# Benchtop gantry dispensing robot with two tables

**Why**
Contract assemblers of small electronics lay hot-melt adhesive on phone frames and similar parts. The robot should work on one table while an operator loads the other. Jobs change often and machines run two shifts.

**What it must do**
- Travel: 400 mm across, 400 mm for each table, 100 mm vertically.
- Speed: 800 mm/s across and on the tables, 300 mm/s vertically. Acceleration 7 m/s² across and on the tables.
- Payload: 5 kg on the vertical axis, 10 kg on each table.
- Repeat a position within 0.02 mm.
- Dispense, locate parts and measure height over the middle 100 × 250 mm of each table.
- Take work and fixture up to 100 mm high together. The first part is a frame of 160 × 76 × 5 mm.
- Fixtures return to their place within 0.05 mm.

**Limits**
- 900 mm wide, 950 mm deep and 800 mm high, moving parts and cables included, rear plugs excluded.
- Table top at most 240 mm above the bench, for seated loading.
- At most 150 kg.
- Operators lean on covers over moving parts: 250 N.
- Indoors, up to 35 °C.

**Safety and service**
- Emergency stop to ISO 13850: motion ends within 30 mm and syringe pressure is vented. The customer guards the cell.
- Drives and boards can be reached without disturbing the aligned axes.

**Must connect to**
- 220 V AC, 850 W, through an IEC 60320 C14 inlet.
- Air at 0.5 to 0.7 MPa.
- The customer's PC and valve controller, which stand apart.
- 30 ml Luer-lock syringes.

**Volume and making**
- 300 a year.
- The maker is a general machine builder with machining, sheet-metal, welding and assembly departments. Suppliers offer castings, forgings, extrusions, mouldings, gears, coatings, circuit boards and motion components.

# The design

## What has to move

1. **Load cases.** A table with carriage and fixture is about 3.4 kg, so 13.4 kg loaded; 13.4 × 7 = 94 N. The cross axis moves about 9.6 kg of head plus 5 kg: 14.6 × 7 = 102 N. The vertical slide is about 3 kg with its tools: (3 + 5) × 9.81 = 78 N to hold. These masses are estimates.

## Who moves, the bridge or the tables

2. **The bridge stands still and each table runs under it.**
   - A moving bridge would carry the beam (4.9 kg), two uprights (5.2), the cross drive (7.6) and the loaded head (14.6). That is 32 kg and 226 N, and the operator would load beneath it.
   - A one-sided arm of the same section, loaded 520 mm out, sags 143 × 520³ / (3 × 69,000 × 3.81e6) = 0.025 mm. The bridge sags 143 × 640³ / (48 × 69,000 × 3.81e6) = 0.003 mm.
   - Run fully forward, a table lies 4 mm in front of the foremost tool in plan, so it can be loaded from above.

3. **The table drives are sunk through the deck.** Their bed lies at 102 mm and the deck at 158 mm, which puts the table top at 212 mm. Drives standing on the deck would raise it by 56 mm to 268 mm, over the limit.

## One drive for three axes

4. **Ball screws.** A 20 mm lead turns at 800 / 20 × 60 = 2,400 rpm, within the 200 W motor's 3,000. Rated thrust is 0.64 × 2π / 0.02 × 0.9 = 180 N, and peak 537 N. The screw's own inertia acts like 2 kg, so the cross axis needs 16.6 × 7 = 116 N; the rest covers rotor and friction. A toothed belt on a 20-tooth, 5 mm pulley moves 100 mm a turn and gives only 0.64 × 2π / 0.1 = 40 N without a reducer.

5. **A common channel body.** It is 80 mm wide and 555 mm long, with two 15 mm rails 58 mm apart and four guide blocks. The screw runs low between them in two 7001 thrust bearings and a floating 6000. The ball nut has 0.25 mm of play a side in its housing and is tightened last, so the rails alone guide.

6. **Ends of travel.** Limit sensors trip 1.5 mm past the travel and urethane buffers stand at 5 mm. A full-speed table needs more than that to brake, so the buffers must take it: about 6 J, against 9 J in 10 mm of squeeze.

## A vertical axis under 800 mm

7. **The motor hangs behind the screw.** The screw's driven end is at 631 mm. A 110 mm motor in line reaches 741 mm, and the cables that arch over the head would pass 800 mm. A 1:1 belt on 62.5 mm centres folds the drive back.

8. **Lead 10 mm, 100 W.** This turns at 1,800 rpm for 300 mm/s and gives 180 N rated against 78 N of weight. The motor's spring-applied brake holds 0.32 × 2π / 0.01 = 201 N. The head's housing leaves 25 mm above the carriage's arms, so no finger is crushed at the slots' ends.

## Keeping nozzle and table together

9. **Uprights 20 mm thick.** Between the foot and beam bolts (221 mm) two plates 125 mm deep, held at both ends, give 2 × 12 × 69,000 × 83,300 / 221³ = 12,800 N/mm. The head's 102 N sways them 0.008 mm. At 12 mm thickness this would be 0.037 mm.

10. **Welded steel base.** A 5 mm floor, 8 mm cross ribs, 12 mm cheeks and a 12 mm bed tie bridge and tables together. Two ribs join the cheeks to the bed, so the bridge doesn't pitch when a table accelerates; I estimate 0.003 mm at the nozzle, to be tested. Cast iron would want walls near 8 mm. The floor alone would gain 0.377 × (8 × 7.2 − 5 × 7.85) = 7 kg, half the mass in hand.

## Leaning, loading and hot glue

11. **Stiffened covers.** A 6 mm bar is stitch-welded under each 1.5 mm hood. Acting together they bend 250 × 658³ / (48 × 210,000 × 3,330) = 2.1 mm under the lean, with 3 mm to the carriage.
   - The beam's front cover has a 6 mm bar too and stands 2 mm in front of the uprights' covers. It bends 250 × 596³ / (48 × 210,000 × 3,000) = 1.8 mm, with 3 mm to the cross carriage. With a 4 mm bar it would bend 4 mm.
   - The beam's top cover overhangs the beam by 94 mm. A 2 mm sheet would bend 1.4 mm even if 360 mm of it shared the load, so the cover is a 6 mm aluminium extrusion. If only 100 mm share the load, it bends 250 × 94³ / (3 × 69,000 × 1,800) = 0.6 mm. Between its screws it twists by another 250 × 94 / 2 × 100 × 94 / (26,000 × 9,200) = 0.5 mm. It has 4 mm to the carriage.

12. **Tables and fixtures.** Each aluminium table is 186 × 350 × 10 mm with a 25 mm grid of M5 threads. Fixtures sit on one round and one diamond pin. In the nest, two sprung pins push the frame into one corner, and a pin in its window prevents loading it the wrong way round.

13. **Tools.** Camera, ring light, laser height sensor and jet valve share one plate. A phenolic laminate bracket holds the syringe heater and keeps most of its heat off the plate.

## Wires, air and stopping

14. **Cables.** Twelve cables and hoses pass a drag chain with 44 × 20 mm clear inside and a bend radius of about 62 mm. Nine of them climb inside the right upright's cover; the two hoses come from the air box and an earth lead from the beam. The cross motor's leads climb the left.

15. **Stop.** A safety relay makes the drives brake at once and cuts the supply to the feed solenoid, which vents the syringe. After 0.1 s torque is removed and two contactors in series drop. The switch of the cell's guard has its own socket in the rear panel, wired in series with both channels of the stop button, so that the robot can't run with the guard unplugged. The mains current is 850 / 220 = 3.9 A behind a 6.3 A fuse.

## Making 300 a year

- **Base:** laser-cut plate with tabs, welded and stress-relieved once. Bed and cheeks carry 3 mm of stock and are milled afterwards, because welding pulls their seats out of true.
- **Beam and channel bodies:** extruded 6063, sawn, then milled on seats and ends. The three long bodies use 300 × 3 × 0.555 = 500 m of section a year. The beam's top cover is extruded too, then only sawn, drilled, tapped and powder coated.
- **Bearing and tail blocks:** milled C45, each seat bored in the same set-up as the faces or pin holes that place it.
- **Uprights, carriages, tables, tool plate:** milled 6061.
- **Covers:** laser-cut, mostly folded 1.5 mm sheet, powder coated. Threads in sheet are clinch nuts.
- **Bought:** motors, drives, screws, rails, bearings, chain, switchgear, air parts, optics and valve.

## Assembly and service

1. Finish the frame, fit its feet, then add the two pre-wired trays.
2. Build each linear drive on the bench; pin the table drives to the bed, add their carriages, and pin the cross drive to the beam.
3. Erect the left upright, the beam and the right upright on the milled seats.
4. Add the cross carriage, covers, tables and fixtures.
5. Fit the rear panel and slide the shell on from the front. Its hood slots are open to the rear, so it comes off again with tables and bridge in place.
6. Plug in the shell's mains lead through the hand hole; fit the fascia.
7. Mount the vertical drive, housing and tools, then chain, duct and air box.

## Check against the brief

- **Travel, speed:** met, 400 / 400 / 100 mm at 800 and 300 mm/s.
- **Acceleration, payload:** met on thrust, 116 N before rotor and friction, which have the rest of 180 N rated and 537 N peak.
- **Repeatability 0.02 mm:** to be tested. 400 mm of screw grows 0.005 mm a degree, so its warm-up has to be worked out first.
- **Common working area:** met. The tightest reach is the height sensor's, 56 mm right of the right table's middle. The nozzle misses an 18 mm strip at the left table's outer edge.
- **Work height:** met, 114 mm under the raised nozzle.
- **Fixture return:** met, at most 0.044 mm of play at the pins.
- **Size:** met. Width is 794 mm. Depth is 849 mm with a table on its rear buffer, where it stands 74 mm behind the base; the mains plug in front has the other 101 mm. Height is 678 mm, and about 730 mm with the slide up and the cables arched; if their whole arch rose with the slide, 678 + 103 = 781 mm of 800.
- **Table height, mass:** met, 212 mm and 137 kg.
- **Lean:** met by calculation on the table hoods and on the beam's front and top covers; the stitch welds are to be tested. Not shown on the head's housing: its front hangs from above the side slots, and its bending must be calculated before release.
- **Stop within 30 mm:** about 11 mm of braking leaves 19 / 0.8 = 24 ms for the relay's and drives' delay; to be tested. Venting: met, the feed solenoid vents without power. That the circuit reaches ISO 13850's performance level c is still to be calculated.
- **Service access:** met, the shell slides off both trays and no axis is loosened.
- **Mains, air, PC, controller and syringe connections:** met, by a C14 inlet at 3.9 A, regulators for 0.8 MPa, three D-subs, six round sockets and a Luer socket.
- **Two shifts, 35 °C:** to be tested, once screw and guide life and the base's heat are worked out; the thrust bearings are sealed, guide blocks have wipers, and two fans cool the base.

Trade-offs, of which I accept only the last:
- The brake acts through the belt, so a torn belt lets the vertical slide drop. That is a miss: a spring-applied brake must sit on the screw itself, which may cost height. Its size, its seat on the screw and what notices a torn belt under power have to be worked out.
- The tables pass 8 mm apart and can shear a hand that loads one while the other works. This is open: the guard's one switch stops both, so the customer must be asked for a guard that keeps hands off the working table and head, and each table needs its own stop circuit.
- The motion board's two PC ribbon cables have 37 wires each, so headers and cable ends are marked 1 and 2 against swapping.

The model that follows still lacks the screw's brake, what notices a torn belt and a stop circuit for each table. I won't release it without all three. Under power the brake is held open, so only the first two together protect hands from a falling slide.

design.py (build123d, millimetres) builds the pieces and their assembly, and ends with product, the parts list, where each made piece names the folder of its shop programs. Its other words: bodies: what moves as one, the first standing still; joins: how the copies of a body hold; joints: a tree, each at 0 in the pose drawn; stops: copies that meet at the end of a range; loops: pins that close a linkage; couples: gears, screws, belts and cables; cables: drawn only; order: each copy with the way it comes from, and how far; show: about six seconds of the product at work; carries: the load of its use; yearly: how many are made in a year; spec: the ratings, loads, sizes and flows of such a product; drives: what moves each axis; tools: tool points with their payload; tolerances: datums, sizes and fits that matter, by piece. Part 1 of 5:

FILE: design.py
"""Twin-table benchtop gantry dispenser: a fixed bridge carries X, X carries Z, and two Y tables run under it."""

import math
from collections import defaultdict
from functools import cache
from itertools import product as combinations_of
from types import SimpleNamespace

from build123d import *


UP, DOWN, LEFT, RIGHT, FRONT, BACK = (0, 0, 1), (0, 0, -1), (-1, 0, 0), (1, 0, 0), (0, -1, 0), (0, 1, 0)


class Sizes(SimpleNamespace):
    """A named set of sizes."""

    __hash__ = object.__hash__


def both(size, middle=0):
    return [middle - size, middle + size]


def row(count, pitch, middle=0):
    return [middle + (k - (count - 1) / 2) * pitch for k in range(count)]


def grid(*axes):
    """Every point with one coordinate from each number or list."""
    return list(combinations_of(*(a if isinstance(a, (list, tuple)) else [a] for a in axes)))


# ---- Standards: ISO 261 pitches, ISO 273 holes, ISO 4762 heads
PITCH = {3: 0.5, 4: 0.7, 5: 0.8, 6: 1.0, 8: 1.25, 12: 1.75}
CLEAR = {3: 3.4, 4: 4.5, 5: 5.5, 6: 6.6, 8: 9}
CAP_HEAD = {3: 5.5, 4: 7, 5: 8.5, 6: 10, 8: 13}
CAP_KEY = {3: 2.5, 4: 3, 5: 4, 6: 5, 8: 6}
COUNTERBORE = {3: (6, 3.3), 4: (7.5, 4.4), 5: (9.5, 5.3), 6: (11, 6.5), 8: (14, 8.5)}
DOWEL, DOWEL_TIGHT, DOWEL_FREE, PILOT, PILOT_PAST = 6, 5.98, 6.02, 5.8, 0.5  # ISO 2338 m6: the pin, its press and slip reamers, and their drill
PIN_L, PIN_IN, DIAMOND_LAND = 12, 8, 1  # locating pins: length, pressed length, and the two lands that a diamond pin's head keeps
PIN_CLEAR = PIN_L - PIN_IN + 0.5  # a piece is off its pins once it has moved so far
CLINCH_HOLE, STANDOFF_HOLE, LEAD_IN = {3: 4.2, 4: 5.4}, 4.2, 0.5
SHEET, BRACKET = 1.5, 2  # covers; brackets, trays and the beam's bottom cover
SEAM, CORNER_GAP = 0.3, 0.4  # between two panels; between two flanges of one

# ---- Base
HALF = 353
Z_FLOOR, Z_NOSE, Z_DECK = 15, 83, 158
Y_NOSE, Y_BRIDGE, Y_REAR = -422, 224, 352
SLOPE, CHIN = math.radians(45), math.radians(35)  # each from the upright
Y_DECK = Y_NOSE + (Z_DECK - Z_NOSE) * math.tan(SLOPE)
Y_CHIN = Y_NOSE + (Z_NOSE - Z_FLOOR) * math.tan(CHIN)
ON_SLOPE = Plane((0, Y_NOSE, Z_NOSE), RIGHT, (0, -math.cos(SLOPE), math.sin(SLOPE)))  # y runs up from the nose
ON_CHIN = Plane((0, Y_NOSE, Z_NOSE), RIGHT, (0, -math.cos(CHIN), -math.sin(CHIN)))  # y is negative below the nose
FASCIA_HALF, FASCIA_UP, FASCIA_DOWN = 316, 96, 26
FASCIA_TOP_SCREWS, FASCIA_LOW_SCREWS = grid(row(3, 306), 88), grid(row(3, 306), -16)
CHIN_SCREWS = grid(row(3, 335), -74)
BUTTON_LINE, KEY_PITCH = 54, 15
POWER_AT, STOP_AT, BUTTONS_AT = (-283, BUTTON_LINE), (-216, BUTTON_LINE), grid(row(5, 46, 176), BUTTON_LINE)
SHELL_EARTH = (0, -31)  # on the chin
HAND_HOLE = (-40, 50), 150, 56  # under the fascia, in front of the mains coupler: middle, width, height
INLET_AT, INLET_CUT = (-265, -54), (47, 27.5)  # IEC 60320 C14 snap-in module

# ---- Welded frame
FLOOR_T, RIB_T, CHEEK_T, BED_T, LUG_T = 5, 8, 12, 12, 10
FRAME_HALF, BED_HALF, BED_Y, Z_BED = 350, 170, (-309, 327), 102
WELD_STOCK, BED_RIDGE = 3, 26  # milled off bed and cheeks after welding; half the strip that stays between the bed's two seats
Z_PAN, Z_RIB, Z_UNDER_DECK = Z_FLOOR + FLOOR_T, Z_BED - BED_T, Z_DECK - SHEET
Y_FRAME, Y_REAR_RIB, Y_TAIL_RIB, Y_BED_RIBS = -342, 208, 315, (-305, -180, 26)  # front faces of the ribs
RIB_POST, RIB_WINDOW, TAIL_RIB_WINDOW = 24, 136, 160  # between the two cable windows, and the width of each
TAP_RELIEF = 10  # half-round notches in the tail rib, where drill and tap come through the bed
CLAMP_HOLES = grid(0, [y + 20 for y in (*Y_BED_RIBS[1:], Y_REAR_RIB)])  # studs through bed and floor hold the frame on the mill
Y_FLOOR, Y_FRAME_END = -372, Y_REAR - SHEET  # the floor reaches the chin, and shuts the nose from below
RIB_TABS, CHEEK_TABS, TAB_W = both(120), [255, 320], 30
FEET, FOOT_D, FOOT_STUD = grid(both(277), [-310, 285]), 46, 12
FOOT_PAD, FOOT_L, BOSS_D, BOSS_H, SPIGOT_D, SPIGOT_H = 8, 40, 30, 15, 22, FLOOR_T

# ---- Electrics
TRAY_X, TRAY_Y = (180, 346), (-285, 205)
TRAY_MID, Z_TRAY = sum(TRAY_X) / 2, Z_PAN + BRACKET
TRAY_SCREWS = [(188, -277), (333, -277), (188, -135), (333, -135), (188, 197)]
DRIVE_L, DRIVE_W, DRIVE_D, DRIVE_EARS = 140, 40, 130, 76
DRIVES_AT = {"y1": (120, 50), "x": (120, 110), "y2": (-46, 50), "z": (-46, 110)}  # y, z on the tray's wall
DRIVE_PLUGS, DRIVE_PLUG_H = {"mains": -52, "motor": -20, "encoder": 12, "control": 46}, 12
DRIVE_EARTH, DRIVE_STO = (-36, -14), (29, 14)  # on the drive's front: the heat sink's earth screw, and the torque-off plug
Y_DIN, DIN_L, DIN_SCREWS = -184, 156, both(55)
SWITCHGEAR = {"Breaker": (36, 76, [-57]), "Contactor": (45, 62, [-16, 30]), "Safety relay": (22.5, 105, [65])}  # width, height, places
Y_FILTER, FILTER_EARS = -252, 38
MAIN_EARTH, BRANCH_EARTH, FRAME_EARTH = (-212, -268), (-212, -232), (-212, -315)
Y_EARTH_BAR, EARTH_BAR, EARTH_BAR_EARS = -135, (96, 10, 10), 55
EARTH_WAYS = dict(zip(("tray", "frame", "filter", "supply", "bridge", *DRIVES_AT), row(9, 10)))
LUG_BARREL, EARTH_LUG_T, WASHER_T = 11, 1, 0.5
COUPLER_AT, COUPLER_EARS, COUPLER_L = (-20, 118), grid(18, both(21)), 35  # on the front rib
COUPLER_SCREWS = [(COUPLER_AT[0] + x, COUPLER_AT[1] + z) for x, z in COUPLER_EARS]
Y_SUPPLY, SUPPLY_SIZE, SUPPLY_EARS = -214, (129, 97, 30), 54
DRIVE_SCREWS = [h for y, z in DRIVES_AT.values() for h in grid(both(DRIVE_EARS, y), z)]
GEAR_SCREWS = [(x - TRAY_MID, Y_DIN) for x in DIN_SCREWS] + grid(both(FILTER_EARS, -TRAY_MID), Y_FILTER) + grid(both(EARTH_BAR_EARS, -TRAY_MID), Y_EARTH_BAR)
SUPPLY_SCREWS = grid(TRAY_MID, both(SUPPLY_EARS, Y_SUPPLY))
STANDOFF_H, BOARD_T = 10, 1.6
IO_BOARD = Sizes(size=(120, 140), y=-78, holes=grid(both(55), both(65)), plugs={
    "buttons": (-54, 36), "air": (-54, 16), "stop": (-54, -1), "feed": (-54, -13), "valve": (-54, -25), "solenoid": (-54, -37), "light": (-54, -49),
    "supply": (38, -63), "fan 1": (-42, -58), "fan 2": (-31, -58), "pc": (42, 10)})
BOARD_ROWS = dict(zip(("x", "y1", "y2", "z"), row(4, -38, 17)))
MOTION_BOARD = Sizes(size=(120, 200), y=98, holes=grid(both(55), both(95)) + [(-49, 10), (55, 17)], plugs={
    **{axis: (-38, y) for axis, y in BOARD_ROWS.items()}, **{f"{axis} sensors": (-54, y - 6.35) for axis, y in BOARD_ROWS.items()},
    "stop": (-54, -63), "brake": (-54, -76), "supply": (38, -93), "pc 1": (44, 55), "pc 2": (44, -21)})
FANS_AT, FAN, FAN_D, FAN_HOLES = grid(both(240), 85), 80, 25, 71.5
# IEC 60807-3 shells C and B, mounted from outside; no two of the three take the same lead
DSUB_37, DSUB_25 = Sizes(flange=69.4, holes=63.5, body=57.7, nose=54.8), Sizes(flange=53, holes=47, body=41.3, nose=38.4)
DSUB_H, DSUB_ROOM = 10.7, 1.5  # the rear body's height; the cut-out is so much larger than that body
DSUBS = {"Motion socket": (DSUB_37, -60, 45), "Motion plug": (DSUB_37, -60, 72), "IO socket": (DSUB_25, -150, 58)}
DSUB_SCREWS = [h for shell, x, z in DSUBS.values() for h in grid(both(shell.holes / 2, x), z)]
SOCKET_POLES = {"camera": 8, "laser": 6, "valve": 3, "heater": 5, "trigger": 4, "guard": 7}  # each has its key at an angle of its own
SOCKETS_AT = dict(zip(SOCKET_POLES, grid(row(5, 35, 90), 60) + [(37.5, 38)]))
PANEL_SCREWS, DECK_REAR_SCREWS, DECK_FRONT_SCREW = grid(both(314), [60, 112]), grid(row(3, 235), 340), (0, Y_FRAME + RIB_T / 2)

# ---- Linear modules: x along the travel, away from the motor; z out of the channel; the origin on the screw at mid travel
LONG = Sizes(
    name="", travel=400, overrun=5, lead=20, span=(-250, 305), half=40, trough=21, bottom=-35, floor=-25, seat=17, shoulder=2.5,
    mounts=grid([-170, -40, 140, 280], both(15)), mount_size=6, mount_pins=grid([-140, 255], 15), end_holes=grid(both(35), [6, -24]), end_pins=grid(both(33), -9),
    rail_at=29, rail=(15, 12.5), rail_span=(-246, 304), rail_holes=row(9, 60, 29), rail_size=4, rail_sink=5.3,
    block=(56.8, 34, 24), block_gap=4.5, block_holes=(26, 26), block_tap=6, block_sink=4.4, blocks_at=[0, 60],
    screw_d=15, journal=12, drive_end=(10, -227), bearing=(12, 28, 8), tail_bearing=(10, 26, 8), head=(-202, -180), tail=(305, 319), lock_nut=(21, 8),
    head_top=19, head_bore=24, retainer=37, retainer_holes=grid(both(13), both(13)),
    nut_d=28, nut_start=35, flange=(48, 40, 10), flange_circle=38, flange_angle=45, flange_size=5,
    housing=(50, 75), housing_low=-21, shoulder_at=19, neck=10, neck_r=5.5, neck_holes=grid([56, 69], both(5)), block_top=40,
    bumper=(14, 25, 6), bumper_at=32.5, tail_bumper_at=32.5, plate_half=47, ear=(52, 63), ear_top=65, flag_at=60)
SHORT = Sizes(
    name="Z ", travel=100, overrun=3, lead=10, span=(-64, 138), half=31, trough=16, bottom=-29, floor=-21, seat=16, shoulder=2,
    mounts=grid([-50, 20, 90], both(11)), mount_size=4, mount_pins=grid([-30, 115], 11), end_holes=grid(both(23.5), [-2, -20]), end_pins=grid(both(23.5), -11),
    rail_at=23, rail=(12, 8), rail_span=(-62, 134), rail_holes=row(8, 25, 36), rail_size=3, rail_sink=4.5,
    block=(34.7, 27, 13), block_gap=3, block_holes=(15, 20), block_tap=3.5, block_sink=3, blocks_at=[12, 62],
    screw_d=12, journal=8, drive_end=(6, -108), bearing=(8, 22, 7), tail_bearing=(6, 19, 6), head=(-82, -64), tail=(138, 150), lock_nut=(16, 6.5),
    head_top=28, head_bore=18.5, retainer=31, retainer_holes=grid(both(11), both(11)),
    nut_d=24, nut_start=-6, flange=(40, 30, 8), flange_circle=32, flange_angle=30, flange_size=4,
    housing=(-6, 24), housing_low=-19, shoulder_at=17.5, neck=8, neck_r=4.5, neck_holes=grid([1, 9], 0), block_top=39,
    bumper=(10, 5, 4), bumper_at=22, tail_bumper_at=33, plate_half=37, ear=(48.5, 59.5), ear_top=49, flag_at=43)
# bumper: diameter, length, stud. On X and Y steel meets steel only after 10 mm of squeeze, which takes 9 J; a loaded table at 800 mm/s brings 6 J
BLOCKS_MID = sum(LONG.blocks_at) / 2
# Carriages: wings pass through the covers' slots, and ears stand on them
X_CARRIAGE = Sizes(m=LONG, piece="Carriage", plate=(-44, 88), t=9, wings=[(-44, 44)], prong=0, screws_at=both(30), pins_at=0, screw="Cap screw M4x10")
Y_CARRIAGE = Sizes(m=LONG, piece="Table carriage", plate=(-45, 105), t=7, wings=[(-45, 45), (75, 105)], prong=0, screws_at=both(60, BLOCKS_MID), pins_at=BLOCKS_MID,
                   screw="Cap screw M4x8")
Z_CARRIAGE = Sizes(m=SHORT, piece="Z carriage", plate=(-5, 80), t=8, wings=[(-5, 30)], prong=37, screws_at=both(21, -14), pins_at=22, screw="Cap screw M3x8")
PRONG_T = 8  # Z's ears reach up past the wings, in front of the housing's slots
MOTOR_200 = Sizes(square=60, length=73, pilot=(50, 3), shaft=(14, 30), circle=70, hole=5.5, flange=7, relief=19.5, plug_at=-45)
MOTOR_100 = Sizes(square=40, length=110, pilot=(30, 2.5), shaft=(8, 25), circle=46, hole=4.5, flange=5, relief=12.5, plug_at=-70)
MOTOR_PLATE_T, RETAINER_T = 10, 3
CIRCLIP = {10: (9.6, 1), 6: (5.7, 0.7)}  # DIN 471: groove diameter and thickness, by shaft
PROUD = 0.5  # the thrust bearings stand so far out of their seat (0.2 at the least), so the retainer clamps the outer rings and never lands on the block
NUT_FLOAT, KEY_WAY = 0.25, 6.6  # the ball nut's play a side in its housing; holes in the tail block for the key that tightens its flange
SHAFT_FLAT = 0.5  # under each pulley's set screw
INNER_RING = {12: 17.1, 10: 15.1, 8: 12.5, 6: 10.2}  # outside diameter, by bore
COUPLING_D, COUPLING_L, COUPLING_AT = 30, 34, -246
COUPLING_SCREWS = grid(10.5, 3, both(11.5, COUPLING_L / 2))
BELT_PITCH, BELT_LENGTH, BELT_W, PULLEY_TEETH, PULLEY_AT, PULLEY_HUB = 5, 225, 9, 20, -90, 7
BELT_CENTRES = (BELT_LENGTH - PULLEY_TEETH * BELT_PITCH) / 2
PULLEY_D = PULLEY_TEETH * BELT_PITCH / math.pi - 1.14  # HTD 5M outside diameter
Z_PLATE_T, BELT_TAKE_UP, CARRIAGE_R = 4, 2, 4.5
FLAG_L, FLAG_T, FLAG_DROP, FLAG_HOLES = 24, 1, 48, both(4)
SENSOR_DROP, SENSOR_HOLES, HOME_STEP, LIMIT_PAST = 57, both(9), 28, 1.5
for m in (LONG, SHORT):
    m.top = m.seat + m.block[2]  # the blocks' mounting face
    m.bearings_at = m.head[0] - PROUD
    m.flag_z = m.top + Y_CARRIAGE.t / 2
    m.sensor_z = m.flag_z - SENSOR_DROP
    limits = both(m.travel / 2 + LIMIT_PAST + FLAG_L / 2, m.flag_at)
    m.sensors_at = [limits[0], limits[0] + HOME_STEP, limits[1]]
    m.ear_at = sum(m.ear) / 2
    m.block_screws = [(x + a, y + b) for x, y in grid(m.blocks_at, both(m.rail_at)) for a, b in grid(both(m.block_holes[0] / 2), both(m.block_holes[1] / 2))]
    m.flange_holes = grid(both(m.flange_circle / 2 * math.sin(math.radians(m.flange_angle))), both(m.flange_circle / 2 * math.cos(math.radians(m.flange_angle))))
for c in (X_CARRIAGE, Y_CARRIAGE, Z_CARRIAGE):
    c.screws, c.pins = grid(c.screws_at, both(c.m.ear_at)), grid(c.pins_at, both(c.m.ear_at))
HEAD_BLOCK_SCREWS = grid(LONG.head[1] - 8, both(16))
POST_L = LONG.head[1] - LONG.span[0]  # carries the near buffer from the motor plate, over the bearing block
MOTOR_FACE = LONG.span[0] - MOTOR_PLATE_T

# ---- Y axes
TRACKS, Y_MODULE, Z_Y_SCREW = both(97), 16, Z_BED - LONG.bottom
HOOD_Y, HOOD_HALF, Z_HOOD, LIP = (-330, 348), 51, 196, 8
HOOD_MID, HOOD_L = sum(HOOD_Y) / 2, HOOD_Y[1] - HOOD_Y[0]
SKIRT_AT, Z_SKIRT = 49, (159, 177)
LEDGE, RELIEF = 16, 2  # under the deck's edge; beside each leg
HOOD_STIFFENER, BEAM_STIFFENER = (650, 86, 6), (572, 76, 6)  # flat bars under the long covers
SKIRT_LEG, SKIRT_FOOT, SKIRT_FOOT_HOLE = 40, 20, 12
SKIRT_LEGS, SKIRT_HOLES = row(3, (HOOD_L - SKIRT_LEG) / 2), row(3, HOOD_L / 2 - 30)
END_BLOCK_T, END_BLOCK_CHAMFER, Z_END_BLOCK, END_BLOCK_SCREWS = 10, 1, 130, [136, 148]
HOOD_SCREWS, Z_HOOD_SCREW = both(35), 174
TABLE, TABLES_AT = (186, 350, 10), (-145, 55)
TABLE_SCREWS, TABLE_PINS = ([(u, s - BLOCKS_MID) for s, u in points] for points in (Y_CARRIAGE.screws, Y_CARRIAGE.pins))  # centred over the guide blocks
TABLE_GRID, TABLE_DOWELS = grid(row(4, 25), row(11, 25)), grid(0, both(75) + both(125))
FIXTURE, FIXTURES_AT, FIXTURE_SCREWS, FIXTURE_DOWELS = (100, 216, 10), (25, -25), grid(both(37.5), both(100)), grid(0, both(100))
WORK, WORK_R, WORK_WINDOW = (76, 160, 5), 9, (-18, 58)  # a pin in the window lets the work in one way round only
NEST_PLAY, NEST_R, NEST_CHAMFER, FINGER_NOTCH = 0.6, 8, 1.5, 26  # the play lies on the two sides that push
NEST, NEST_AT, Z_NEST = (WORK[0] + NEST_PLAY, WORK[1] + NEST_PLAY), (NEST_PLAY / 2, NEST_PLAY / 2), FIXTURE[2] - WORK[2]
PUSHER_D, PUSHER_SET, PUSHER_BAY, BAY_R = 3, 0.4, 12, 4.5  # two sprung pins press the work against the other two walls; it sets each back by 0.4
PUSHERS = {0: (WORK[0] / 2 + PUSHER_D / 2 - PUSHER_SET, 25), 90: (0, WORK[1] / 2 + PUSHER_D / 2 - PUSHER_SET)}
Z_TABLE = Z_Y_SCREW + LONG.ear_top

# ---- Bridge
INSIDE, Z_BEAM, Z_TOP = 320, 348, 472
Z_BEAM_TOP, TOP_LIP, TOP_SINK = Z_TOP - 6, 10, 3  # the top cover is 6 thick; its lip's height, and how deep its screws sit
UPRIGHT_T, Z_UPRIGHT, UPRIGHT_SCREWS = 20, 30, [168, 317]  # each upright stands on a ledge milled in its cheek
Y_UPRIGHT = (Y_BRIDGE + Y_REAR) / 2
FOOT_BOLTS, FOOT_DOWEL = grid(both(42, Y_UPRIGHT), [45, 135]), (Y_UPRIGHT + 42, 90)
LOW_WINDOW = (Y_UPRIGHT, 82), 62, 50  # cable way: middle, width, height
X_COVER_HALF, X_COVER_SCREWS = 47, (298, 36)
Y_X_COVER = Y_BRIDGE - 2  # leaves 3 between the cover's lips and the carriage
Y_X_SCREW, Z_X_SCREW = Y_BRIDGE + Z_HOOD - Z_Y_SCREW, Z_BEAM + X_COVER_HALF
Y_BEAM = Y_X_SCREW - LONG.bottom
HIGH_WINDOW = (Y_X_SCREW, Z_X_SCREW + 10), 66, 86  # the X motor comes out through it
BEAM_VOIDS, BEAM_VOID_R, BEAM_WALL = [(364, 373), (387, 403), (417, 450)], 3, 7
BEAM_BOLTS, BEAM_DOWELS = grid(330, [356, 380, 410, 457]), grid(343, [356, 457])
TOP_COVER_SCREWS = grid(row(4, 200), 343)
Y_BOTTOM_COVER, BOTTOM_COVER_SCREWS = 243.5, grid(row(3, 250), 326)  # leaves only the slot for the carriage's wing
BEAM_EARTHS = grid(280, both(15, Z_X_SCREW))  # inside the duct
COVER_BRACKET_SCREWS = grid(237, both(28))
DUCT_Z, SPACER_L, DUCT_SCREWS = (361, 443), 65, grid(both(250), both(15, Z_X_SCREW))
DUCT_INLET, DUCT_TOP_HOLE, DUCT_END_HOLE = (364, 428), (300, 386), (392, 402)
GROMMET, WIDE_GROMMET, BUSH = 20, 34, 10  # bores; each sits in a hole 4 larger
SPLIT_BORE, CABLE_SLIT = 13, 7  # grips the four Z leads; they pass through the slit when the housing is lifted

# ---- Drag chain
LINK_PITCH, LINK_H, LINK_W, LINK_BEND = 32, 26, 56, 30
CHAIN_START, LOWER_LINKS, UPPER_LINKS = (212, 305, Z_TOP + LINK_H / 2 + SEAM), 12, 5
BEND_PINS = 180 // LINK_BEND
LINK_HEADINGS = [180] * LOWER_LINKS + [180 - LINK_BEND * k for k in range(1, BEND_PINS)] + [0] * UPPER_LINKS
CHAIN_PINS = [Vector(CHAIN_START)]
for heading in LINK_HEADINGS:
    CHAIN_PINS.append(CHAIN_PINS[-1] + Vector(math.cos(math.radians(heading)), 0, math.sin(math.radians(heading))) * LINK_PITCH)
CHAIN_END_SCREWS = grid(32, both(9))  # from the end's pin
Z_CHAIN_ARM = CHAIN_PINS[-1].Z - LINK_H / 2 - SEAM

# ---- Head: x from its middle
HEAD_X, Z_MID_TRAVEL = 24, 523
Z_SLIDE = Z_MID_TRAVEL - SHORT.travel / 2  # the valve works at the lower end of the travel
Y_ADAPTER, ADAPTER_T, ADAPTER_Z = Y_X_SCREW - LONG.ear_top, 8, (329, 632)
ADAPTER_NOTCH, ADAPTER_HOLE = (66, 598), (38, 580)  # width and floor of the belt's way; the sensor lead's way
HEAD_EARTH = (29, 505)  # on the adapter's back
Y_Z_SCREW = Y_ADAPTER - ADAPTER_T + SHORT.bottom
HOUSING_HALF, HOUSING_Y, HOUSING_Z, Z_HOUSING_STEP = 47, (134, 274), (368, 638), 475
HOUSING_SLOT, Z_SLOT_TOP = (142.5, 153.5), 606  # the wing stops 25 short of the slot's end: the finger gap of ISO 13854
HOUSING_SCREWS = grid(Y_ADAPTER - ADAPTER_T / 2, [533, 623])
HOUSING_HOLE, ARM_SCREWS = (27, 585), grid([-14, 2], 568)  # in the rear wall
TOOL_HALF, TOOL_T, TOOL_Z = 61, 8, (246, 519)
Y_TOOL = Y_Z_SCREW - SHORT.ear_top - TOOL_T  # the tool plate's front
TOOL_SCREWS, TOOL_PINS = ([(u, Z_SLIDE - s) for s, u in points] for points in (Z_CARRIAGE.screws, Z_CARRIAGE.pins))
CAMERA_AT, CAMERA, CAMERA_Z, C_MOUNT = (-11, 89), 29, (357, 399), 25.4
Z_CAMERA = sum(CAMERA_Z) / 2
CAMERA_SLOTS, CAMERA_SLOT_L = grid(both(20.5, CAMERA_AT[0]), Z_CAMERA), 20
CAMERA_SCREWS, CAMERA_FLANGE = grid(both(8, CAMERA_AT[0]), both(11, Z_CAMERA)), 4
LIGHT, LIGHT_Z = 44, (251, 270)
LIGHT_SCREWS, LIGHT_BRACKET_SCREWS = grid(both(17, CAMERA_AT[0]), both(17, CAMERA_AT[1])), grid(both(14, CAMERA_AT[0]), 285)
LASER_X, LASER_Y, LASER_Z = (-57, -37), (66, 116), (270, 328)
LASER_SCREWS, LASER_BRACKET_SCREWS = [(72, 322), (108, 277)], grid(-50, [282, 316])
SOLENOID_X, SOLENOID_Z, SOLENOID_D, SOLENOID_HOLES = (-60, -39), (378, 394), 15, 6.5
SOLENOID_AT = (sum(SOLENOID_X) / 2, Y_TOOL, sum(SOLENOID_Z) / 2)
SOLENOID_SCREWS = grid(both(SOLENOID_HOLES, SOLENOID_AT[0]), SOLENOID_AT[2])
VALVE_X, VALVE_Y, VALVE_Z = (14, 30), (85, 118), (250, 330)
VALVE_SCREWS, VALVE_BRACKET_SCREWS = grid(101, [280, 316]), grid(46, [288, 308])
NOZZLE = (28, 74, 226)
BARREL_AT, BARREL_D, BARREL_Z, Z_CAP, AIR_PORT, Z_COUPLER = (44, 58), 50, (256, 385), 396, (36, 64), (470, 500)
HEATER_PAD, Y_HEATER_PAD, Z_HEATER_PAD = (16, 34), BARREL_AT[1] + BARREL_D / 2 + 2, 362  # on the barrel's back
HEATER_SCREWS = grid(BARREL_AT[0], both(9, Z_HEATER_PAD))
CLAMP_BORE, CLAMP_REACH = 21, 17
TOP_CLAMP_SCREW, TOOL_CLAMP_SCREW = (38, 200), (-6, 484)

# ---- Air box
AIR_X, AIR_Y, AIR_Z = (HALF, 441), (Y_BRIDGE, 330), (106, 382)
AIR_LINE, Z_KNOBS, Z_GAUGES = 395, [274, 146], [338, 210]
AIR_WINDOW, GAUGE_CUT, REGULATOR_NECK = (52, 240), 31, 28
TWIN_OUTLET, FILTER_DROP = 28, 22  # the filter's ports: beside its axis, below its screws
AIR_MOUNTS, AIR_COVER_SCREWS = grid([246, 310], [178, 306]), grid(HALF + 13, [246, 310])
AIR_BUSH_AT, AIR_REAR_HOLE, FILTER_SCREWS = (285, 242), (AIR_LINE, 352), grid(both(28, AIR_LINE), 255)
FEED_VALVE_AT = (422, 315)  # behind the box
FEED_VALVE_SCREWS = grid(both(SOLENOID_HOLES, FEED_VALVE_AT[0]), FEED_VALVE_AT[1])


# ======== Features, each added to the part that is being built
ADD, CUT = Mode.ADD, Mode.SUBTRACT
XY, YZ, XZ = Plane.XY, Plane.YZ, Plane.XZ


def spot(point, out=UP):
    """A place on a face, with z pointing out of it."""
    return Location(Plane(Vector(point), BACK if abs(Vector(out).X) > 0.9 else RIGHT, out))


def on(plane, points, lift=0):
    return [plane.from_local_coords((x, y, lift)) for x, y in points]


def at_x(x, points):
    return [(x, y, z) for y, z in points]


def at_y(y, points):
    return [(x, y, z) for x, z in points]


def at_z(z, points):
    return [(x, y, z) for x, y in points]


def pull(sketch, plane, span, mode=ADD):
    """Extrudes a sketch between two coordinates of the axis that stands on its plane."""
    way = Vector(BACK) if plane == XZ else plane.z_dir
    extrude(Pos(way * min(span)) * (plane * sketch), amount=abs(span[1] - span[0]), dir=way, mode=mode)


def block(xs, ys, zs, mode=ADD):
    with Locations(tuple(sum(s) / 2 for s in (xs, ys, zs))):
        Box(*(abs(b - a) for a, b in (xs, ys, zs)), mode=mode)


def prism(plane, corners, span, mode=ADD):
    """An extruded outline; a corner's third number is its radius."""
    with BuildSketch() as s:
        with BuildLine():
            Polyline([c[:2] for c in corners], close=True)
        make_face()
        for x, y, radius in (c for c in corners if len(c) == 3):
            fillet(s.vertices().sort_by_distance((x, y, 0))[0], radius)
    pull(s.sketch, plane, span, mode)


def pad(plane, middles, width, height, radius, span, mode=ADD):
    """Extruded rectangles with round corners; a slot where the radius is half the width."""
    with BuildSketch() as s, Locations(*middles):
        if 2 * radius < min(width, height):
            RectangleRounded(width, height, radius)
        else:
            SlotOverall(max(width, height), min(width, height), rotation=90 * (height > width))
    pull(s.sketch, plane, span, mode)


def rod(plane, middles, diameter, span, mode=ADD):
    with BuildSketch() as s, Locations(*middles):
        Circle(diameter / 2)
    pull(s.sketch, plane, span, mode)


def hexagon(across, span, mode=ADD, middle=(0, 0)):
    with BuildSketch() as s, Locations(middle):
        RegularPolygon(across / 2, 6, major_radius=False)
    pull(s.sketch, XY, span, mode)


def ring_of(count, diameter, middle=(0, 0)):
    return [(middle[0] + diameter / 2 * math.cos(math.tau * k / count), middle[1] + diameter / 2 * math.sin(math.tau * k / count)) for k in range(count)]


def turned(profile, points=((0, 0, 0),), out=UP, mode=ADD):
    """Revolves a profile of (diameter, height) about the axis through each point."""
    with BuildPart(mode=Mode.PRIVATE) as shape:
        with BuildSketch(XZ):
            with BuildLine():
                Polyline([(d / 2, z) for d, z in profile], close=True)
            make_face()
        revolve(axis=Axis.Z)
    with Locations(*(spot(p, out) for p in points)):
        add(shape.part, mode=mode)


def drilled(points, out, diameter, depth, blind=False):
    turned([(0, 0), (diameter, 0), (diameter, -depth), (0, -depth - 0.3 * diameter * blind)], points, out, CUT)


def tapped(points, out, size, depth):
    """A blind thread, with the tap drill three pitches deeper."""
    core, floor = size - PITCH[size], depth + 3 * PITCH[size]
    turned([(0, 0), (size, 0), (size, -depth), (core, -depth), (core, -floor), (0, -floor - 0.3 * core)], points, out, CUT)


def reamed(points, out, size, depth):
    """A blind dowel hole, with its pilot drill a little deeper."""
    floor = depth + PILOT_PAST
    turned([(0, 0), (size, 0), (size, -depth), (PILOT, -depth), (PILOT, -floor), (0, -floor - 0.3 * PILOT)], points, out, CUT)


def counterbored(points, out, size, through, sink=None):
    wide, deep = COUNTERBORE[size][0], sink or COUNTERBORE[size][1]
    turned([(0, 0), (wide, 0), (wide, -deep), (CLEAR[size], -deep), (CLEAR[size], -through), (0, -through)], points, out, CUT)


def seat(point, out, diameter, depth):
    """A bore with a lead-in."""
    turned([(0, 0), (diameter + 2 * LEAD_IN, 0), (diameter, -LEAD_IN), (diameter, -depth), (0, -depth)], [point], out, CUT)


def folded(plane, corners, span, t=SHEET, radius=None):
    """Sheet folded through the corners of its outer face; the inside radius is one thickness unless given."""
    radius, points = radius or t, [Vector(c) for c in corners]
    runs = [(b - a).normalized() for a, b in zip(points, points[1:])]
    inward = [Vector(-r.Y, r.X) * math.copysign(1, runs[0].cross(runs[1]).Z) for r in runs]
    shifts = [inward[0], *((a + b) / (1 + a.dot(b)) for a, b in zip(inward, inward[1:])), inward[-1]]

    def skin(line, r):
        return [(p.X, p.Y, r) if 0 < k < len(line) - 1 else (p.X, p.Y) for k, p in enumerate(line)]

    prism(plane, skin(points, radius + t) + skin([p + s * t for p, s in zip(points, shifts)], radius)[::-1], span)


def mirrored(half):
    """A symmetric outline from its right half."""
    return half + [(-c[0], *c[1:]) for c in reversed(half)]


BEND = 2 * SHEET  # from a cover's corner to where its flat begins


# ======== Shell and covers
@cache
def make_shell():
    with BuildPart() as p:
        folded(XZ, [(-HALF, Z_FLOOR), (-HALF, Z_DECK), (HALF, Z_DECK), (HALF, Z_FLOOR)], (Y_DECK + BEND, Y_BRIDGE - BEND))
        folded(YZ, [(Y_DECK + 20, Z_DECK), (Y_DECK, Z_DECK), (Y_NOSE, Z_NOSE), (Y_CHIN, Z_FLOOR)], both(HALF - BEND - SHEET))
        folded(YZ, [(Y_DECK - BEND, Z_DECK - BEND), (Y_NOSE, Z_NOSE), (Y_CHIN, Z_FLOOR)], both(HALF - SHEET - CORNER_GAP))
        block(both(INSIDE - SEAM), (Y_BRIDGE - BEND, Y_REAR), (Z_UNDER_DECK, Z_DECK))
        drop = BEND + SHEET
        flank = [(Y_BRIDGE - SEAM, Z_FLOOR), (Y_BRIDGE - SEAM, Z_DECK - drop), (Y_DECK - drop, Z_DECK - drop), (Y_NOSE, Z_NOSE, BEND), (Y_CHIN, Z_FLOOR)]
        for side in both(1):
            prism(YZ, flank, (side * HALF, side * (HALF - SHEET)))
        # The hoods' slots are open to the rear, so that the shell slides on from the front
        pad(XY, grid(TRACKS, HOOD_MID + 10), 2 * HOOD_HALF + 1.5, HOOD_L + 25, 1.5, (Z_UNDER_DECK, Z_DECK), CUT)
        rod(XY, DECK_REAR_SCREWS + [DECK_FRONT_SCREW], 5, (Z_UNDER_DECK, Z_DECK), CUT)
        pad(ON_SLOPE, [((POWER_AT[0] + STOP_AT[0]) / 2, BUTTON_LINE)], 108, 46, 5, (-SHEET, 0), CUT)
        pad(ON_SLOPE, [BUTTONS_AT[2]], 224, 46, 5, (-SHEET, 0), CUT)
        pad(ON_SLOPE, HAND_HOLE[:1], *HAND_HOLE[1:], 10, (-SHEET, 0), CUT)
        rod(ON_CHIN, [SHELL_EARTH], CLEAR[4], (-SHEET, 0), CUT)
        rod(ON_SLOPE, FASCIA_TOP_SCREWS, CLINCH_HOLE[4], (-SHEET, 0), CUT)
        rod(ON_CHIN, FASCIA_LOW_SCREWS, CLINCH_HOLE[4], (-SHEET, 0), CUT)
        rod(ON_CHIN, CHIN_SCREWS, 5, (-SHEET, 0), CUT)
        pad(ON_CHIN, [INLET_AT], *INLET_CUT, 0.5, (-SHEET, 0), CUT)
    return p.part


@cache
def make_fascia():
    up, down = ON_SLOPE.z_dir, ON_CHIN.z_dir
    nose = ON_SLOPE.origin + (up + down) * SHEET / (1 + up.dot(down))
    corners = [*on(ON_SLOPE, [(0, FASCIA_UP)], SHEET), nose, *on(ON_CHIN, [(0, -FASCIA_DOWN)], SHEET)]
    with BuildPart() as p:
        folded(YZ, [(c.Y, c.Z) for c in corners], both(FASCIA_HALF))
        rod(ON_SLOPE, [POWER_AT, STOP_AT], 22.3, (0, SHEET), CUT)  # IEC 60947-5-1
        rod(ON_SLOPE, BUTTONS_AT, 19.3, (0, SHEET), CUT)
        rod(ON_SLOPE, FASCIA_TOP_SCREWS, 5, (0, SHEET), CUT)
        rod(ON_CHIN, FASCIA_LOW_SCREWS, 5, (0, SHEET), CUT)
    return p.part


@cache
def make_rear_panel():
    wall, below_bend = (Y_FRAME_END, Y_REAR), Z_UNDER_DECK - BEND - SHEET
    with BuildPart() as p:
        block(both(INSIDE - SEAM), wall, (Z_FLOOR, Z_UNDER_DECK - SEAM))
        for x, y in DECK_REAR_SCREWS:
            block(both(37, x), wall, (below_bend, Z_DECK), CUT)
            folded(YZ, [(Y_REAR, Z_BED), (Y_REAR, Z_UNDER_DECK), (y - 10, Z_UNDER_DECK)], both(35, x))
        rod(XY, DECK_REAR_SCREWS, CLINCH_HOLE[4], (below_bend, Z_DECK), CUT)
        rod(XZ, FANS_AT, FAN - 4, wall, CUT)
        rod(XZ, [h for x, z in FANS_AT for h in grid(both(FAN_HOLES / 2, x), both(FAN_HOLES / 2, z))], CLEAR[4], wall, CUT)
        rod(XZ, PANEL_SCREWS, 5, wall, CUT)
        rod(XZ, SOCKETS_AT.values(), 16.3, wall, CUT)
        for shell, x, z in DSUBS.values():
            pad(XZ, [(x, z)], shell.body + DSUB_ROOM, DSUB_H + DSUB_ROOM, 2, wall, CUT)
            pad(XZ, [(x, z)], shell.holes + 3.2, 3.2, 1.6, wall, CUT)
    return p.part


@cache
def make_hood_cover():
    front = HOOD_Y[0] - SHEET
    with BuildPart() as p:
        folded(XZ, mirrored([(HOOD_HALF, Z_HOOD - LIP), (HOOD_HALF, Z_HOOD)]), (front + BEND + SHEET, HOOD_Y[1] + 2))
        folded(YZ, [(front + 20, Z_HOOD), (front, Z_HOOD), (front, Z_DECK + 0.5)], both(HOOD_HALF - BEND - SHEET))
        block(both(HOOD_HALF), (front, HOOD_Y[0]), (Z_DECK + 0.5, Z_HOOD - BEND - 0.5))
        rod(XZ, grid(HOOD_SCREWS, Z_HOOD_SCREW), 5, (front, HOOD_Y[0]), CUT)
        rod(XY, grid(HOOD_SCREWS, HOOD_Y[1] - END_BLOCK_T / 2), 5, (Z_HOOD - SHEET, Z_HOOD), CUT)
    return p.part


@cache
def make_stiffener(length, width, thickness):
    with BuildPart() as p:
        pad(XY, [(0, 0)], length, width, 4, (0, thickness))
    return p.part


@cache
def make_hood_skirt():
    ledge = Z_UNDER_DECK - SEAM - SHEET
    with BuildPart() as p:
        block((0, SHEET), both(HOOD_L / 2), Z_SKIRT)
        for y in SKIRT_LEGS:
            folded(XZ, [(0, Z_SKIRT[1]), (0, Z_BED), (SKIRT_FOOT, Z_BED)], both(SKIRT_LEG / 2, y))
        for a, b in zip(SKIRT_LEGS, SKIRT_LEGS[1:]):
            folded(XZ, [(0, Z_SKIRT[1]), (0, ledge), (LEDGE, ledge)], both((b - a - SKIRT_LEG) / 2 - RELIEF, (a + b) / 2))
        rod(XY, grid(SKIRT_FOOT_HOLE, SKIRT_HOLES), 5, (Z_BED, Z_BED + SHEET), CUT)
        rod(YZ, grid(both((HOOD_L - END_BLOCK_T) / 2), END_BLOCK_SCREWS), CLEAR[4], (0, SHEET), CUT)
    return p.part


@cache
def make_hood_end_block():
    top = Z_HOOD - SHEET
    with BuildPart() as p:
        prism(XZ, mirrored([(SKIRT_AT, Z_END_BLOCK), (SKIRT_AT, top, 2)]), both(END_BLOCK_T / 2))
        chamfer(p.faces().sort_by(Axis.Y)[0].edges(), END_BLOCK_CHAMFER)  # clears the cover's bend
        rod(XZ, grid(HOOD_SCREWS, Z_HOOD_SCREW), 4, both(END_BLOCK_T / 2), CUT)
        tapped(grid(HOOD_SCREWS, 0, top), UP, 4, 8)
        for side in both(1):
            tapped(grid(side * SKIRT_AT, 0, END_BLOCK_SCREWS), (side, 0, 0), 4, 8)
    return p.part


def upright_cover(side):
    """The sheet that wraps an upright and hides its cables; side is -1 on the left."""
    with BuildPart() as p:
        folded(XY, [(INSIDE, Y_BRIDGE), (HALF, Y_BRIDGE), (HALF, Y_REAR), (INSIDE, Y_REAR)], (Z_FLOOR, Z_TOP - BEND - SHEET))
        folded(XZ, [(HALF, Z_BEAM), (HALF, Z_TOP), (INSIDE, Z_TOP)], (Y_BRIDGE + BEND + SHEET, Y_REAR - BEND - SHEET))
        flat = (INSIDE, HALF - BEND - 0.5)
        block(flat, (Y_BRIDGE + SHEET + CORNER_GAP, Y_REAR - SHEET - CORNER_GAP), (Z_TOP - SHEET, Z_TOP))
        for y in (Y_BRIDGE, Y_REAR - SHEET):
            block(flat, (y, y + SHEET), (Z_BEAM, Z_TOP))
        rod(XZ, grid(INSIDE + UPRIGHT_T / 2, UPRIGHT_SCREWS), 5, (Y_BRIDGE, Y_REAR), CUT)
        block((INSIDE, INSIDE + WELD_STOCK + 2), (Y_BRIDGE, Y_BRIDGE + SHEET), (Z_FLOOR, Z_UPRIGHT + 1), CUT)  # clears the cheek's ledge
        if side > 0:
            block((INSIDE, HALF), (Y_REAR - BEND - SHEET, Y_REAR), DUCT_INLET, CUT)
            rod(YZ, AIR_MOUNTS, CLINCH_HOLE[4], (HALF - SHEET, HALF), CUT)
            rod(YZ, [AIR_BUSH_AT], BUSH + 4, (HALF - SHEET, HALF), CUT)
        else:
            mirror(about=YZ, mode=Mode.REPLACE)
    return p.part


@cache
def make_left_upright_cover():
    return upright_cover(-1)


@cache
def make_right_upright_cover():
    return upright_cover(1)


@cache
def make_beam_front_cover():
    low, high = both(X_COVER_HALF, Z_X_SCREW)
    with BuildPart() as p:
        folded(YZ, [(Y_X_COVER + LIP, low), (Y_X_COVER, low), (Y_X_COVER, high), (Y_X_COVER + LIP, high)], both(INSIDE - 0.5))
        rod(XZ, grid(both(X_COVER_SCREWS[0]), both(X_COVER_SCREWS[1], Z_X_SCREW)), 5, (Y_X_COVER, Y_X_COVER + SHEET), CUT)
    return p.part


FIXED_END_SCREWS = [(CHAIN_START[0] + x, CHAIN_START[1] + y) for x, y in CHAIN_END_SCREWS]
MOVING_END_SCREWS = [(CHAIN_PINS[-1].X - HEAD_X + x, CHAIN_START[1] + y) for x, y in CHAIN_END_SCREWS]


@cache
def make_beam_top_cover():
    with BuildPart() as p:
        low, inner = Z_TOP - TOP_LIP, Y_BRIDGE + 4
        prism(YZ, [(Y_BRIDGE, low), (Y_BRIDGE, Z_TOP, 2), (Y_REAR, Z_TOP), (Y_REAR, Z_BEAM_TOP), (inner, Z_BEAM_TOP), (inner, low)], both(INSIDE - 0.5))
        counterbored(at_z(Z_TOP, TOP_COVER_SCREWS), UP, 4, Z_TOP - Z_BEAM_TOP, TOP_SINK)
        rod(XY, FIXED_END_SCREWS, 3, (Z_BEAM_TOP, Z_TOP), CUT)
    return p.part


@cache
def make_beam_bottom_cover():
    sheet = (Z_BEAM - BRACKET, Z_BEAM)
    with BuildPart() as p:
        prism(XY, mirrored([(INSIDE - 0.5, Y_BOTTOM_COVER, 2), (INSIDE - 0.5, Y_REAR, 2)]), sheet)
        rod(XY, BOTTOM_COVER_SCREWS, 5, sheet, CUT)
    return p.part


@cache
def make_cover_bracket():
    front = Y_X_COVER + SHEET
    with BuildPart() as p:
        folded(XY, [(INSIDE, Y_BRIDGE + 18), (INSIDE, front), (X_COVER_SCREWS[0] - 8, front)], both(X_COVER_SCREWS[1] + 7), BRACKET)
        rod(XZ, grid(X_COVER_SCREWS[0], both(X_COVER_SCREWS[1])), CLINCH_HOLE[4], (front, front + BRACKET), CUT)
        rod(YZ, COVER_BRACKET_SCREWS, CLEAR[4], (INSIDE - BRACKET, INSIDE), CUT)
    return p.part


@cache
def make_cable_duct():
    back, (low, high) = Y_REAR + SPACER_L + SHEET, DUCT_Z
    with BuildPart() as p:
        folded(YZ, [(Y_REAR, low), (back, low), (back, high), (Y_REAR, high)], both(HALF - BEND - SHEET))
        folded(XY, mirrored([(HALF, Y_REAR), (HALF, back)]), (low + BEND + SHEET, high - BEND - SHEET))
        flat = (Y_REAR, back - BEND - 0.5)
        for z in (low, high - SHEET):
            block(both(HALF - SHEET - CORNER_GAP), flat, (z, z + SHEET))
        for x in (-HALF, HALF - SHEET):
            block((x, x + SHEET), flat, DUCT_Z)
        rod(XZ, DUCT_SCREWS, 5, (back - SHEET, back), CUT)
        rod(XY, [DUCT_TOP_HOLE], WIDE_GROMMET + 4, (high - SHEET, high), CUT)
        rod(YZ, [DUCT_END_HOLE], GROMMET + 4, (HALF - SHEET, HALF), CUT)
    return p.part


@cache
def make_z_housing_front():
    with BuildPart() as p:
        folded(YZ, [(HOUSING_Y[0], HOUSING_Z[0]), (HOUSING_Y[0], HOUSING_Z[1]), (HOUSING_Y[1] - BEND, HOUSING_Z[1])], both(HOUSING_HALF - SHEET))
        block((BEND - HOUSING_HALF, HOUSING_HALF - SHEET), (Y_ADAPTER, HOUSING_Y[1] - SHEET), (HOUSING_Z[1] - SHEET, HOUSING_Z[1]))
        rod(XY, [TOP_CLAMP_SCREW], CLINCH_HOLE[3], (HOUSING_Z[1] - SHEET, HOUSING_Z[1]), CUT)
    return p.part


def housing_side(wall, back):
    """A side of the Z housing, stepped over the beam and slotted for the carriage."""
    (low, high), (near, far) = HOUSING_Z, HOUSING_SLOT
    prism(YZ, [(HOUSING_Y[0], low), (near, low), (near, Z_SLOT_TOP, 1.5), (far, Z_SLOT_TOP, 1.5), (far, low), (Y_ADAPTER, low), (Y_ADAPTER, Z_HOUSING_STEP, 2),
               (back, Z_HOUSING_STEP), (back, high), (HOUSING_Y[0], high, BEND)], wall)
    rod(YZ, HOUSING_SCREWS, CLEAR[3], wall, CUT)


@cache
def make_z_housing_left():
    back = HOUSING_Y[1]
    with BuildPart() as p:
        housing_side((-HOUSING_HALF, SHEET - HOUSING_HALF), back - 10)
        folded(XY, [(-HOUSING_HALF, back - 20), (-HOUSING_HALF, back), (HOUSING_HALF - SHEET, back)], (Z_HOUSING_STEP, HOUSING_Z[1]))
        rod(XZ, [HOUSING_HOLE], GROMMET + 4, (back - SHEET, back), CUT)
        block(both(CABLE_SLIT / 2, HOUSING_HOLE[0]), (back - SHEET, back), (Z_HOUSING_STEP, HOUSING_HOLE[1]), CUT)
        rod(XZ, ARM_SCREWS, CLINCH_HOLE[4], (back - SHEET, back), CUT)
    return p.part


@cache
def make_z_housing_right():
    with BuildPart() as p:
        housing_side((HOUSING_HALF - SHEET, HOUSING_HALF), HOUSING_Y[1])
    return p.part


@cache
def make_air_chassis():
    (wall, outer), front, back = AIR_X, AIR_Y[0] + SHEET, AIR_Y[1]
    low, high, tip = AIR_Z[0] + SHEET, AIR_Z[1] - SHEET, outer - BEND - 0.5
    with BuildPart() as p:
        folded(XY, [(tip, front), (wall, front), (wall, back), (tip, back)], (low + BEND + SHEET, high - BEND - SHEET))
        folded(XZ, [(wall + 20, low), (wall, low), (wall, high), (wall + 20, high)], (front + 8, back - 8))
        pad(XZ, grid(AIR_LINE, Z_GAUGES), GAUGE_CUT, GAUGE_CUT, 0.5, (front, front + SHEET), CUT)
        rod(XZ, grid(AIR_LINE, Z_KNOBS), REGULATOR_NECK + 0.5, (front, front + SHEET), CUT)
        rod(XZ, [AIR_REAR_HOLE], GROMMET + 4, (back - SHEET, back), CUT)
        rod(XZ, FILTER_SCREWS, CLINCH_HOLE[4], (back - SHEET, back), CUT)
        rod(XZ, FEED_VALVE_SCREWS, CLINCH_HOLE[3], (back - SHEET, back), CUT)
        rod(YZ, AIR_MOUNTS, CLEAR[4], (wall, wall + SHEET), CUT)
        rod(YZ, [AIR_BUSH_AT], BUSH + 4, (wall, wall + SHEET), CUT)
        rod(XY, AIR_COVER_SCREWS, CLINCH_HOLE[3], AIR_Z, CUT)
    return p.part


@cache
def make_air_cover():
    (wall, outer), (front, back), (low, high) = AIR_X, AIR_Y, AIR_Z
    with BuildPart() as p:
        folded(YZ, [(back, low), (front, low), (front, high), (back, high)], (wall + SEAM, outer - BEND - SHEET))
        folded(XY, [(AIR_LINE, front), (outer, front), (outer, back)], (low + BEND + SHEET, high - BEND - SHEET))
        flat = (front + BEND + 0.5, back)
        block((outer - SHEET, outer), flat, AIR_Z)
        for z in (low, high - SHEET):
            block((AIR_LINE, outer - SHEET - CORNER_GAP), flat, (z, z + SHEET))
        pad(XZ, [(AIR_LINE, (Z_GAUGES[0] + Z_KNOBS[1]) / 2)], *AIR_WINDOW, 5, (front, front + SHEET), CUT)
        rod(XY, AIR_COVER_SCREWS, 3.8, AIR_Z, CUT)
    return p.part


# ======== Tables
@cache
def make_table():
    with BuildPart() as p:
        pad(XY, [(0, 0)], *TABLE[:2], 3, (0, TABLE[2]))
        rod(XY, TABLE_GRID, 5, (0, TABLE[2]), CUT)
        rod(XY, TABLE_PINS, DOWEL_FREE, (0, TABLE[2]), CUT)
        reamed(at_z(TABLE[2], TABLE_DOWELS), UP, DOWEL_FREE, PIN_CLEAR)
        counterbored(at_z(TABLE[2], TABLE_SCREWS), UP, 5, TABLE[2])
    return p.part

@cache
def make_fixture():
    top = FIXTURE[2]
    with BuildPart() as p:
        pad(XY, [(0, 0)], *FIXTURE[:2], 6, (0, top))
        pad(XY, [NEST_AT], *NEST, NEST_R, (Z_NEST, top), CUT)
        chamfer(p.faces().sort_by(Axis.Z)[-1].inner_wires()[0].edges(), NEST_CHAMFER)
        block(both(FIXTURE[0]), both(FINGER_NOTCH / 2), (Z_NEST, top), CUT)
        pad(XY, PUSHERS.values(), PUSHER_BAY, PUSHER_BAY, BAY_R, (Z_NEST, top), CUT)
        rod(XY, [*FIXTURE_DOWELS, *PUSHERS.values(), WORK_WINDOW], DOWEL_TIGHT, (0, top), CUT)
        counterbored(at_z(top, FIXTURE_SCREWS), UP, 5, top)
    return p.part


@cache
def make_side_plunger():
    """A sleeve with a sprung pin, which the work has set back along x; the pin's cone leads the work in."""
    with BuildPart() as p:
        turned([(0, 0), (DOWEL - 1, 0), (DOWEL, 0.5), (DOWEL, Z_NEST - 0.2), (0, Z_NEST - 0.2)])
        turned([(0, -1), (PUSHER_D, -1), (PUSHER_D, 1.5), (1, 4.5), (0, 4.5)], [(PUSHER_SET, 0, Z_NEST)])
    return p.part


@cache
def make_workpiece():
    length, width, height = WORK
    with BuildPart() as p:
        pad(XY, [(0, 0)], length, width, WORK_R, (0, height))
        pad(XY, [(0, 0)], length - 6, width - 6, WORK_R - 3, (height - 1, height), CUT)
        pad(XY, [WORK_WINDOW], 22, 22, 5, (0, height), CUT)
    return p.part


# ======== Tool plate and tools
@cache
def make_tool_plate():
    plate = (Y_TOOL, Y_TOOL + TOOL_T)
    with BuildPart() as p:
        prism(XZ, mirrored([(TOOL_HALF, TOOL_Z[0], 2), (TOOL_HALF, TOOL_Z[1], 2)]), plate)
        rod(XZ, TOOL_SCREWS, CLEAR[5], plate, CUT)
        reamed(at_y(plate[1], TOOL_PINS), BACK, DOWEL_FREE, PIN_CLEAR)
        counterbored(at_y(plate[1], HEATER_SCREWS), BACK, 4, TOOL_T)
        rod(XZ, CAMERA_SLOTS + LIGHT_BRACKET_SCREWS + LASER_BRACKET_SCREWS, 4, plate, CUT)
        rod(XZ, SOLENOID_SCREWS + [TOOL_CLAMP_SCREW], 3, plate, CUT)
        counterbored(at_y(plate[1], VALVE_BRACKET_SCREWS), BACK, 5, TOOL_T)
    return p.part


@cache
def make_camera_bracket():
    x, face = CAMERA_AT[0], CAMERA_AT[1] + CAMERA / 2
    with BuildPart() as p:
        block(both(26, x), (Y_TOOL - CAMERA_FLANGE, Y_TOOL), both(24, Z_CAMERA))
        block(both(CAMERA / 2, x), (face, Y_TOOL), both(24, Z_CAMERA))
        pad(XZ, CAMERA_SLOTS, CLEAR[4], CAMERA_SLOT_L, CLEAR[4] / 2, (face, Y_TOOL), CUT)  # focus adjustment
        counterbored(at_y(Y_TOOL, CAMERA_SCREWS), BACK, 3, Y_TOOL - face, sink=4.5)
    return p.part


@cache
def make_light_bracket():
    under = LIGHT_Z[0] - BRACKET
    with BuildPart() as p:
        folded(YZ, [(Y_TOOL, LIGHT_BRACKET_SCREWS[0][1] + 8), (Y_TOOL, under), (CAMERA_AT[1] - LIGHT / 2, under)], both(LIGHT / 2, CAMERA_AT[0]), BRACKET)
        rod(XY, [CAMERA_AT], 36, (under, LIGHT_Z[0]), CUT)
        rod(XY, LIGHT_SCREWS, CLEAR[3], (under, LIGHT_Z[0]), CUT)
        rod(XZ, LIGHT_BRACKET_SCREWS, CLEAR[4], (Y_TOOL - BRACKET, Y_TOOL), CUT)
    return p.part


@cache
def make_laser_bracket():
    wall = LASER_X[1] + BRACKET
    with BuildPart() as p:
        folded(XY, [(wall, LASER_Y[0]), (wall, Y_TOOL), (LASER_X[0] - 1, Y_TOOL)], LASER_Z, BRACKET)
        rod(YZ, LASER_SCREWS, CLINCH_HOLE[3], (LASER_X[1], wall), CUT)
        rod(XZ, LASER_BRACKET_SCREWS, CLEAR[4], (Y_TOOL - BRACKET, Y_TOOL), CUT)
    return p.part


@cache
def make_valve_bracket():
    with BuildPart() as p:
        block((VALVE_X[1], TOOL_HALF - 3), (VALVE_Y[0] + 5, Y_TOOL), (VALVE_Z[0] + 18, VALVE_Z[1] - 2))
        tapped(at_x(VALVE_X[1], VALVE_SCREWS), LEFT, 4, 9.5)
        tapped(at_y(Y_TOOL, VALVE_BRACKET_SCREWS), BACK, 5, 11)
    return p.part


@cache
def make_heater_bracket():  # ties the syringe heater to the tool plate, and keeps its heat off it
    with BuildPart() as p:
        pad(XZ, [(BARREL_AT[0], Z_HEATER_PAD)], *HEATER_PAD, 2, (Y_HEATER_PAD, Y_TOOL))
        rod(XZ, HEATER_SCREWS, 5.5, (Y_HEATER_PAD, Y_TOOL), CUT)
    return p.part


@cache
def make_chain_arm():
    back = HOUSING_Y[1]
    with BuildPart() as p:
        folded(YZ, [(back, ARM_SCREWS[0][1] - 10), (back, Z_CHAIN_ARM), (CHAIN_START[1] + LINK_W / 2, Z_CHAIN_ARM)], (ARM_SCREWS[0][0] - 7, ARM_SCREWS[1][0] + 7), BRACKET)
        rod(XZ, ARM_SCREWS, CLEAR[4], (back, back + BRACKET), CUT)
        rod(XY, MOVING_END_SCREWS, CLINCH_HOLE[3], (Z_CHAIN_ARM - BRACKET, Z_CHAIN_ARM), CUT)
    return p.part


@cache
def make_camera():
    (x, y), (low, high) = CAMERA_AT, CAMERA_Z
    with BuildPart() as p:
        pad(XY, [CAMERA_AT], CAMERA, CAMERA, 2, CAMERA_Z)
        rod(XY, [CAMERA_AT], 28, (low - 12, low))
        rod(XY, [CAMERA_AT], C_MOUNT, (low - 12, low - 5), CUT)
        pad(XY, [CAMERA_AT], 15, 13, 2, (high, high + 32))  # GigE plug with its two lock screws
        rod(XY, grid(both(10.5, x), y), 5, (high, high + 31))
        drilled(at_y(y + CAMERA / 2, CAMERA_SCREWS), BACK, 3, 5)
    return p.part


@cache
def make_lens():
    with BuildPart() as p:
        turned([(0, 4), (C_MOUNT, 4), (C_MOUNT, 0), (29, 0), (29, -10), (31, -10), (31, -18), (28, -18), (28, -28), (31, -28), (31, -40), (29, -40), (29, -46),
                (31, -46), (31, -68), (26, -68), (24, -65), (0, -65)], [(*CAMERA_AT, CAMERA_Z[0] - 12)])
        rod(XZ, grid(CAMERA_AT[0], [CAMERA_Z[0] - 46, CAMERA_Z[0] - 68]), 4, (CAMERA_AT[1] - 20, CAMERA_AT[1]))  # focus and iris locks
    return p.part


@cache
def make_ring_light():
    with BuildPart() as p:
        pad(XY, [CAMERA_AT], LIGHT, LIGHT, 3, LIGHT_Z)
        turned([(0, 0), (36, 0), (24, 8), (24, 20), (0, 20)], [(*CAMERA_AT, LIGHT_Z[0])], mode=CUT)
        drilled(at_z(LIGHT_Z[0], LIGHT_SCREWS), DOWN, 3, 8)
    return p.part


@cache
def make_laser_sensor():
    with BuildPart() as p:
        pad(YZ, [(sum(LASER_Y) / 2, sum(LASER_Z) / 2)], LASER_Y[1] - LASER_Y[0], LASER_Z[1] - LASER_Z[0], 3, LASER_X)
        pad(XY, [(sum(LASER_X) / 2, sum(LASER_Y) / 2)], 12, 36, 2, (LASER_Z[0], LASER_Z[0] + 1), CUT)  # beam window
        counterbored(at_x(LASER_X[0], LASER_SCREWS), LEFT, 3, 20, sink=4)
    return p.part


@cache
def make_solenoid_valve():
    x, y = sum(SOLENOID_X) / 2, Y_TOOL - SOLENOID_D / 2
    with BuildPart() as p:
        block(SOLENOID_X, (Y_TOOL - SOLENOID_D, Y_TOOL), SOLENOID_Z)
        rod(XY, grid(both(5.5, x), y), 9, (SOLENOID_Z[0] - 12, SOLENOID_Z[0]))  # push-in fittings
        rod(XZ, SOLENOID_SCREWS, CLEAR[3], (Y_TOOL - SOLENOID_D, Y_TOOL), CUT)
    return p.part


@cache
def make_solenoid_coil():
    with BuildPart() as p:
        pad(XY, [(sum(SOLENOID_X) / 2, Y_TOOL - SOLENOID_D / 2)], 15, 14, 2, (SOLENOID_Z[1], SOLENOID_Z[1] + 36))
    return p.part
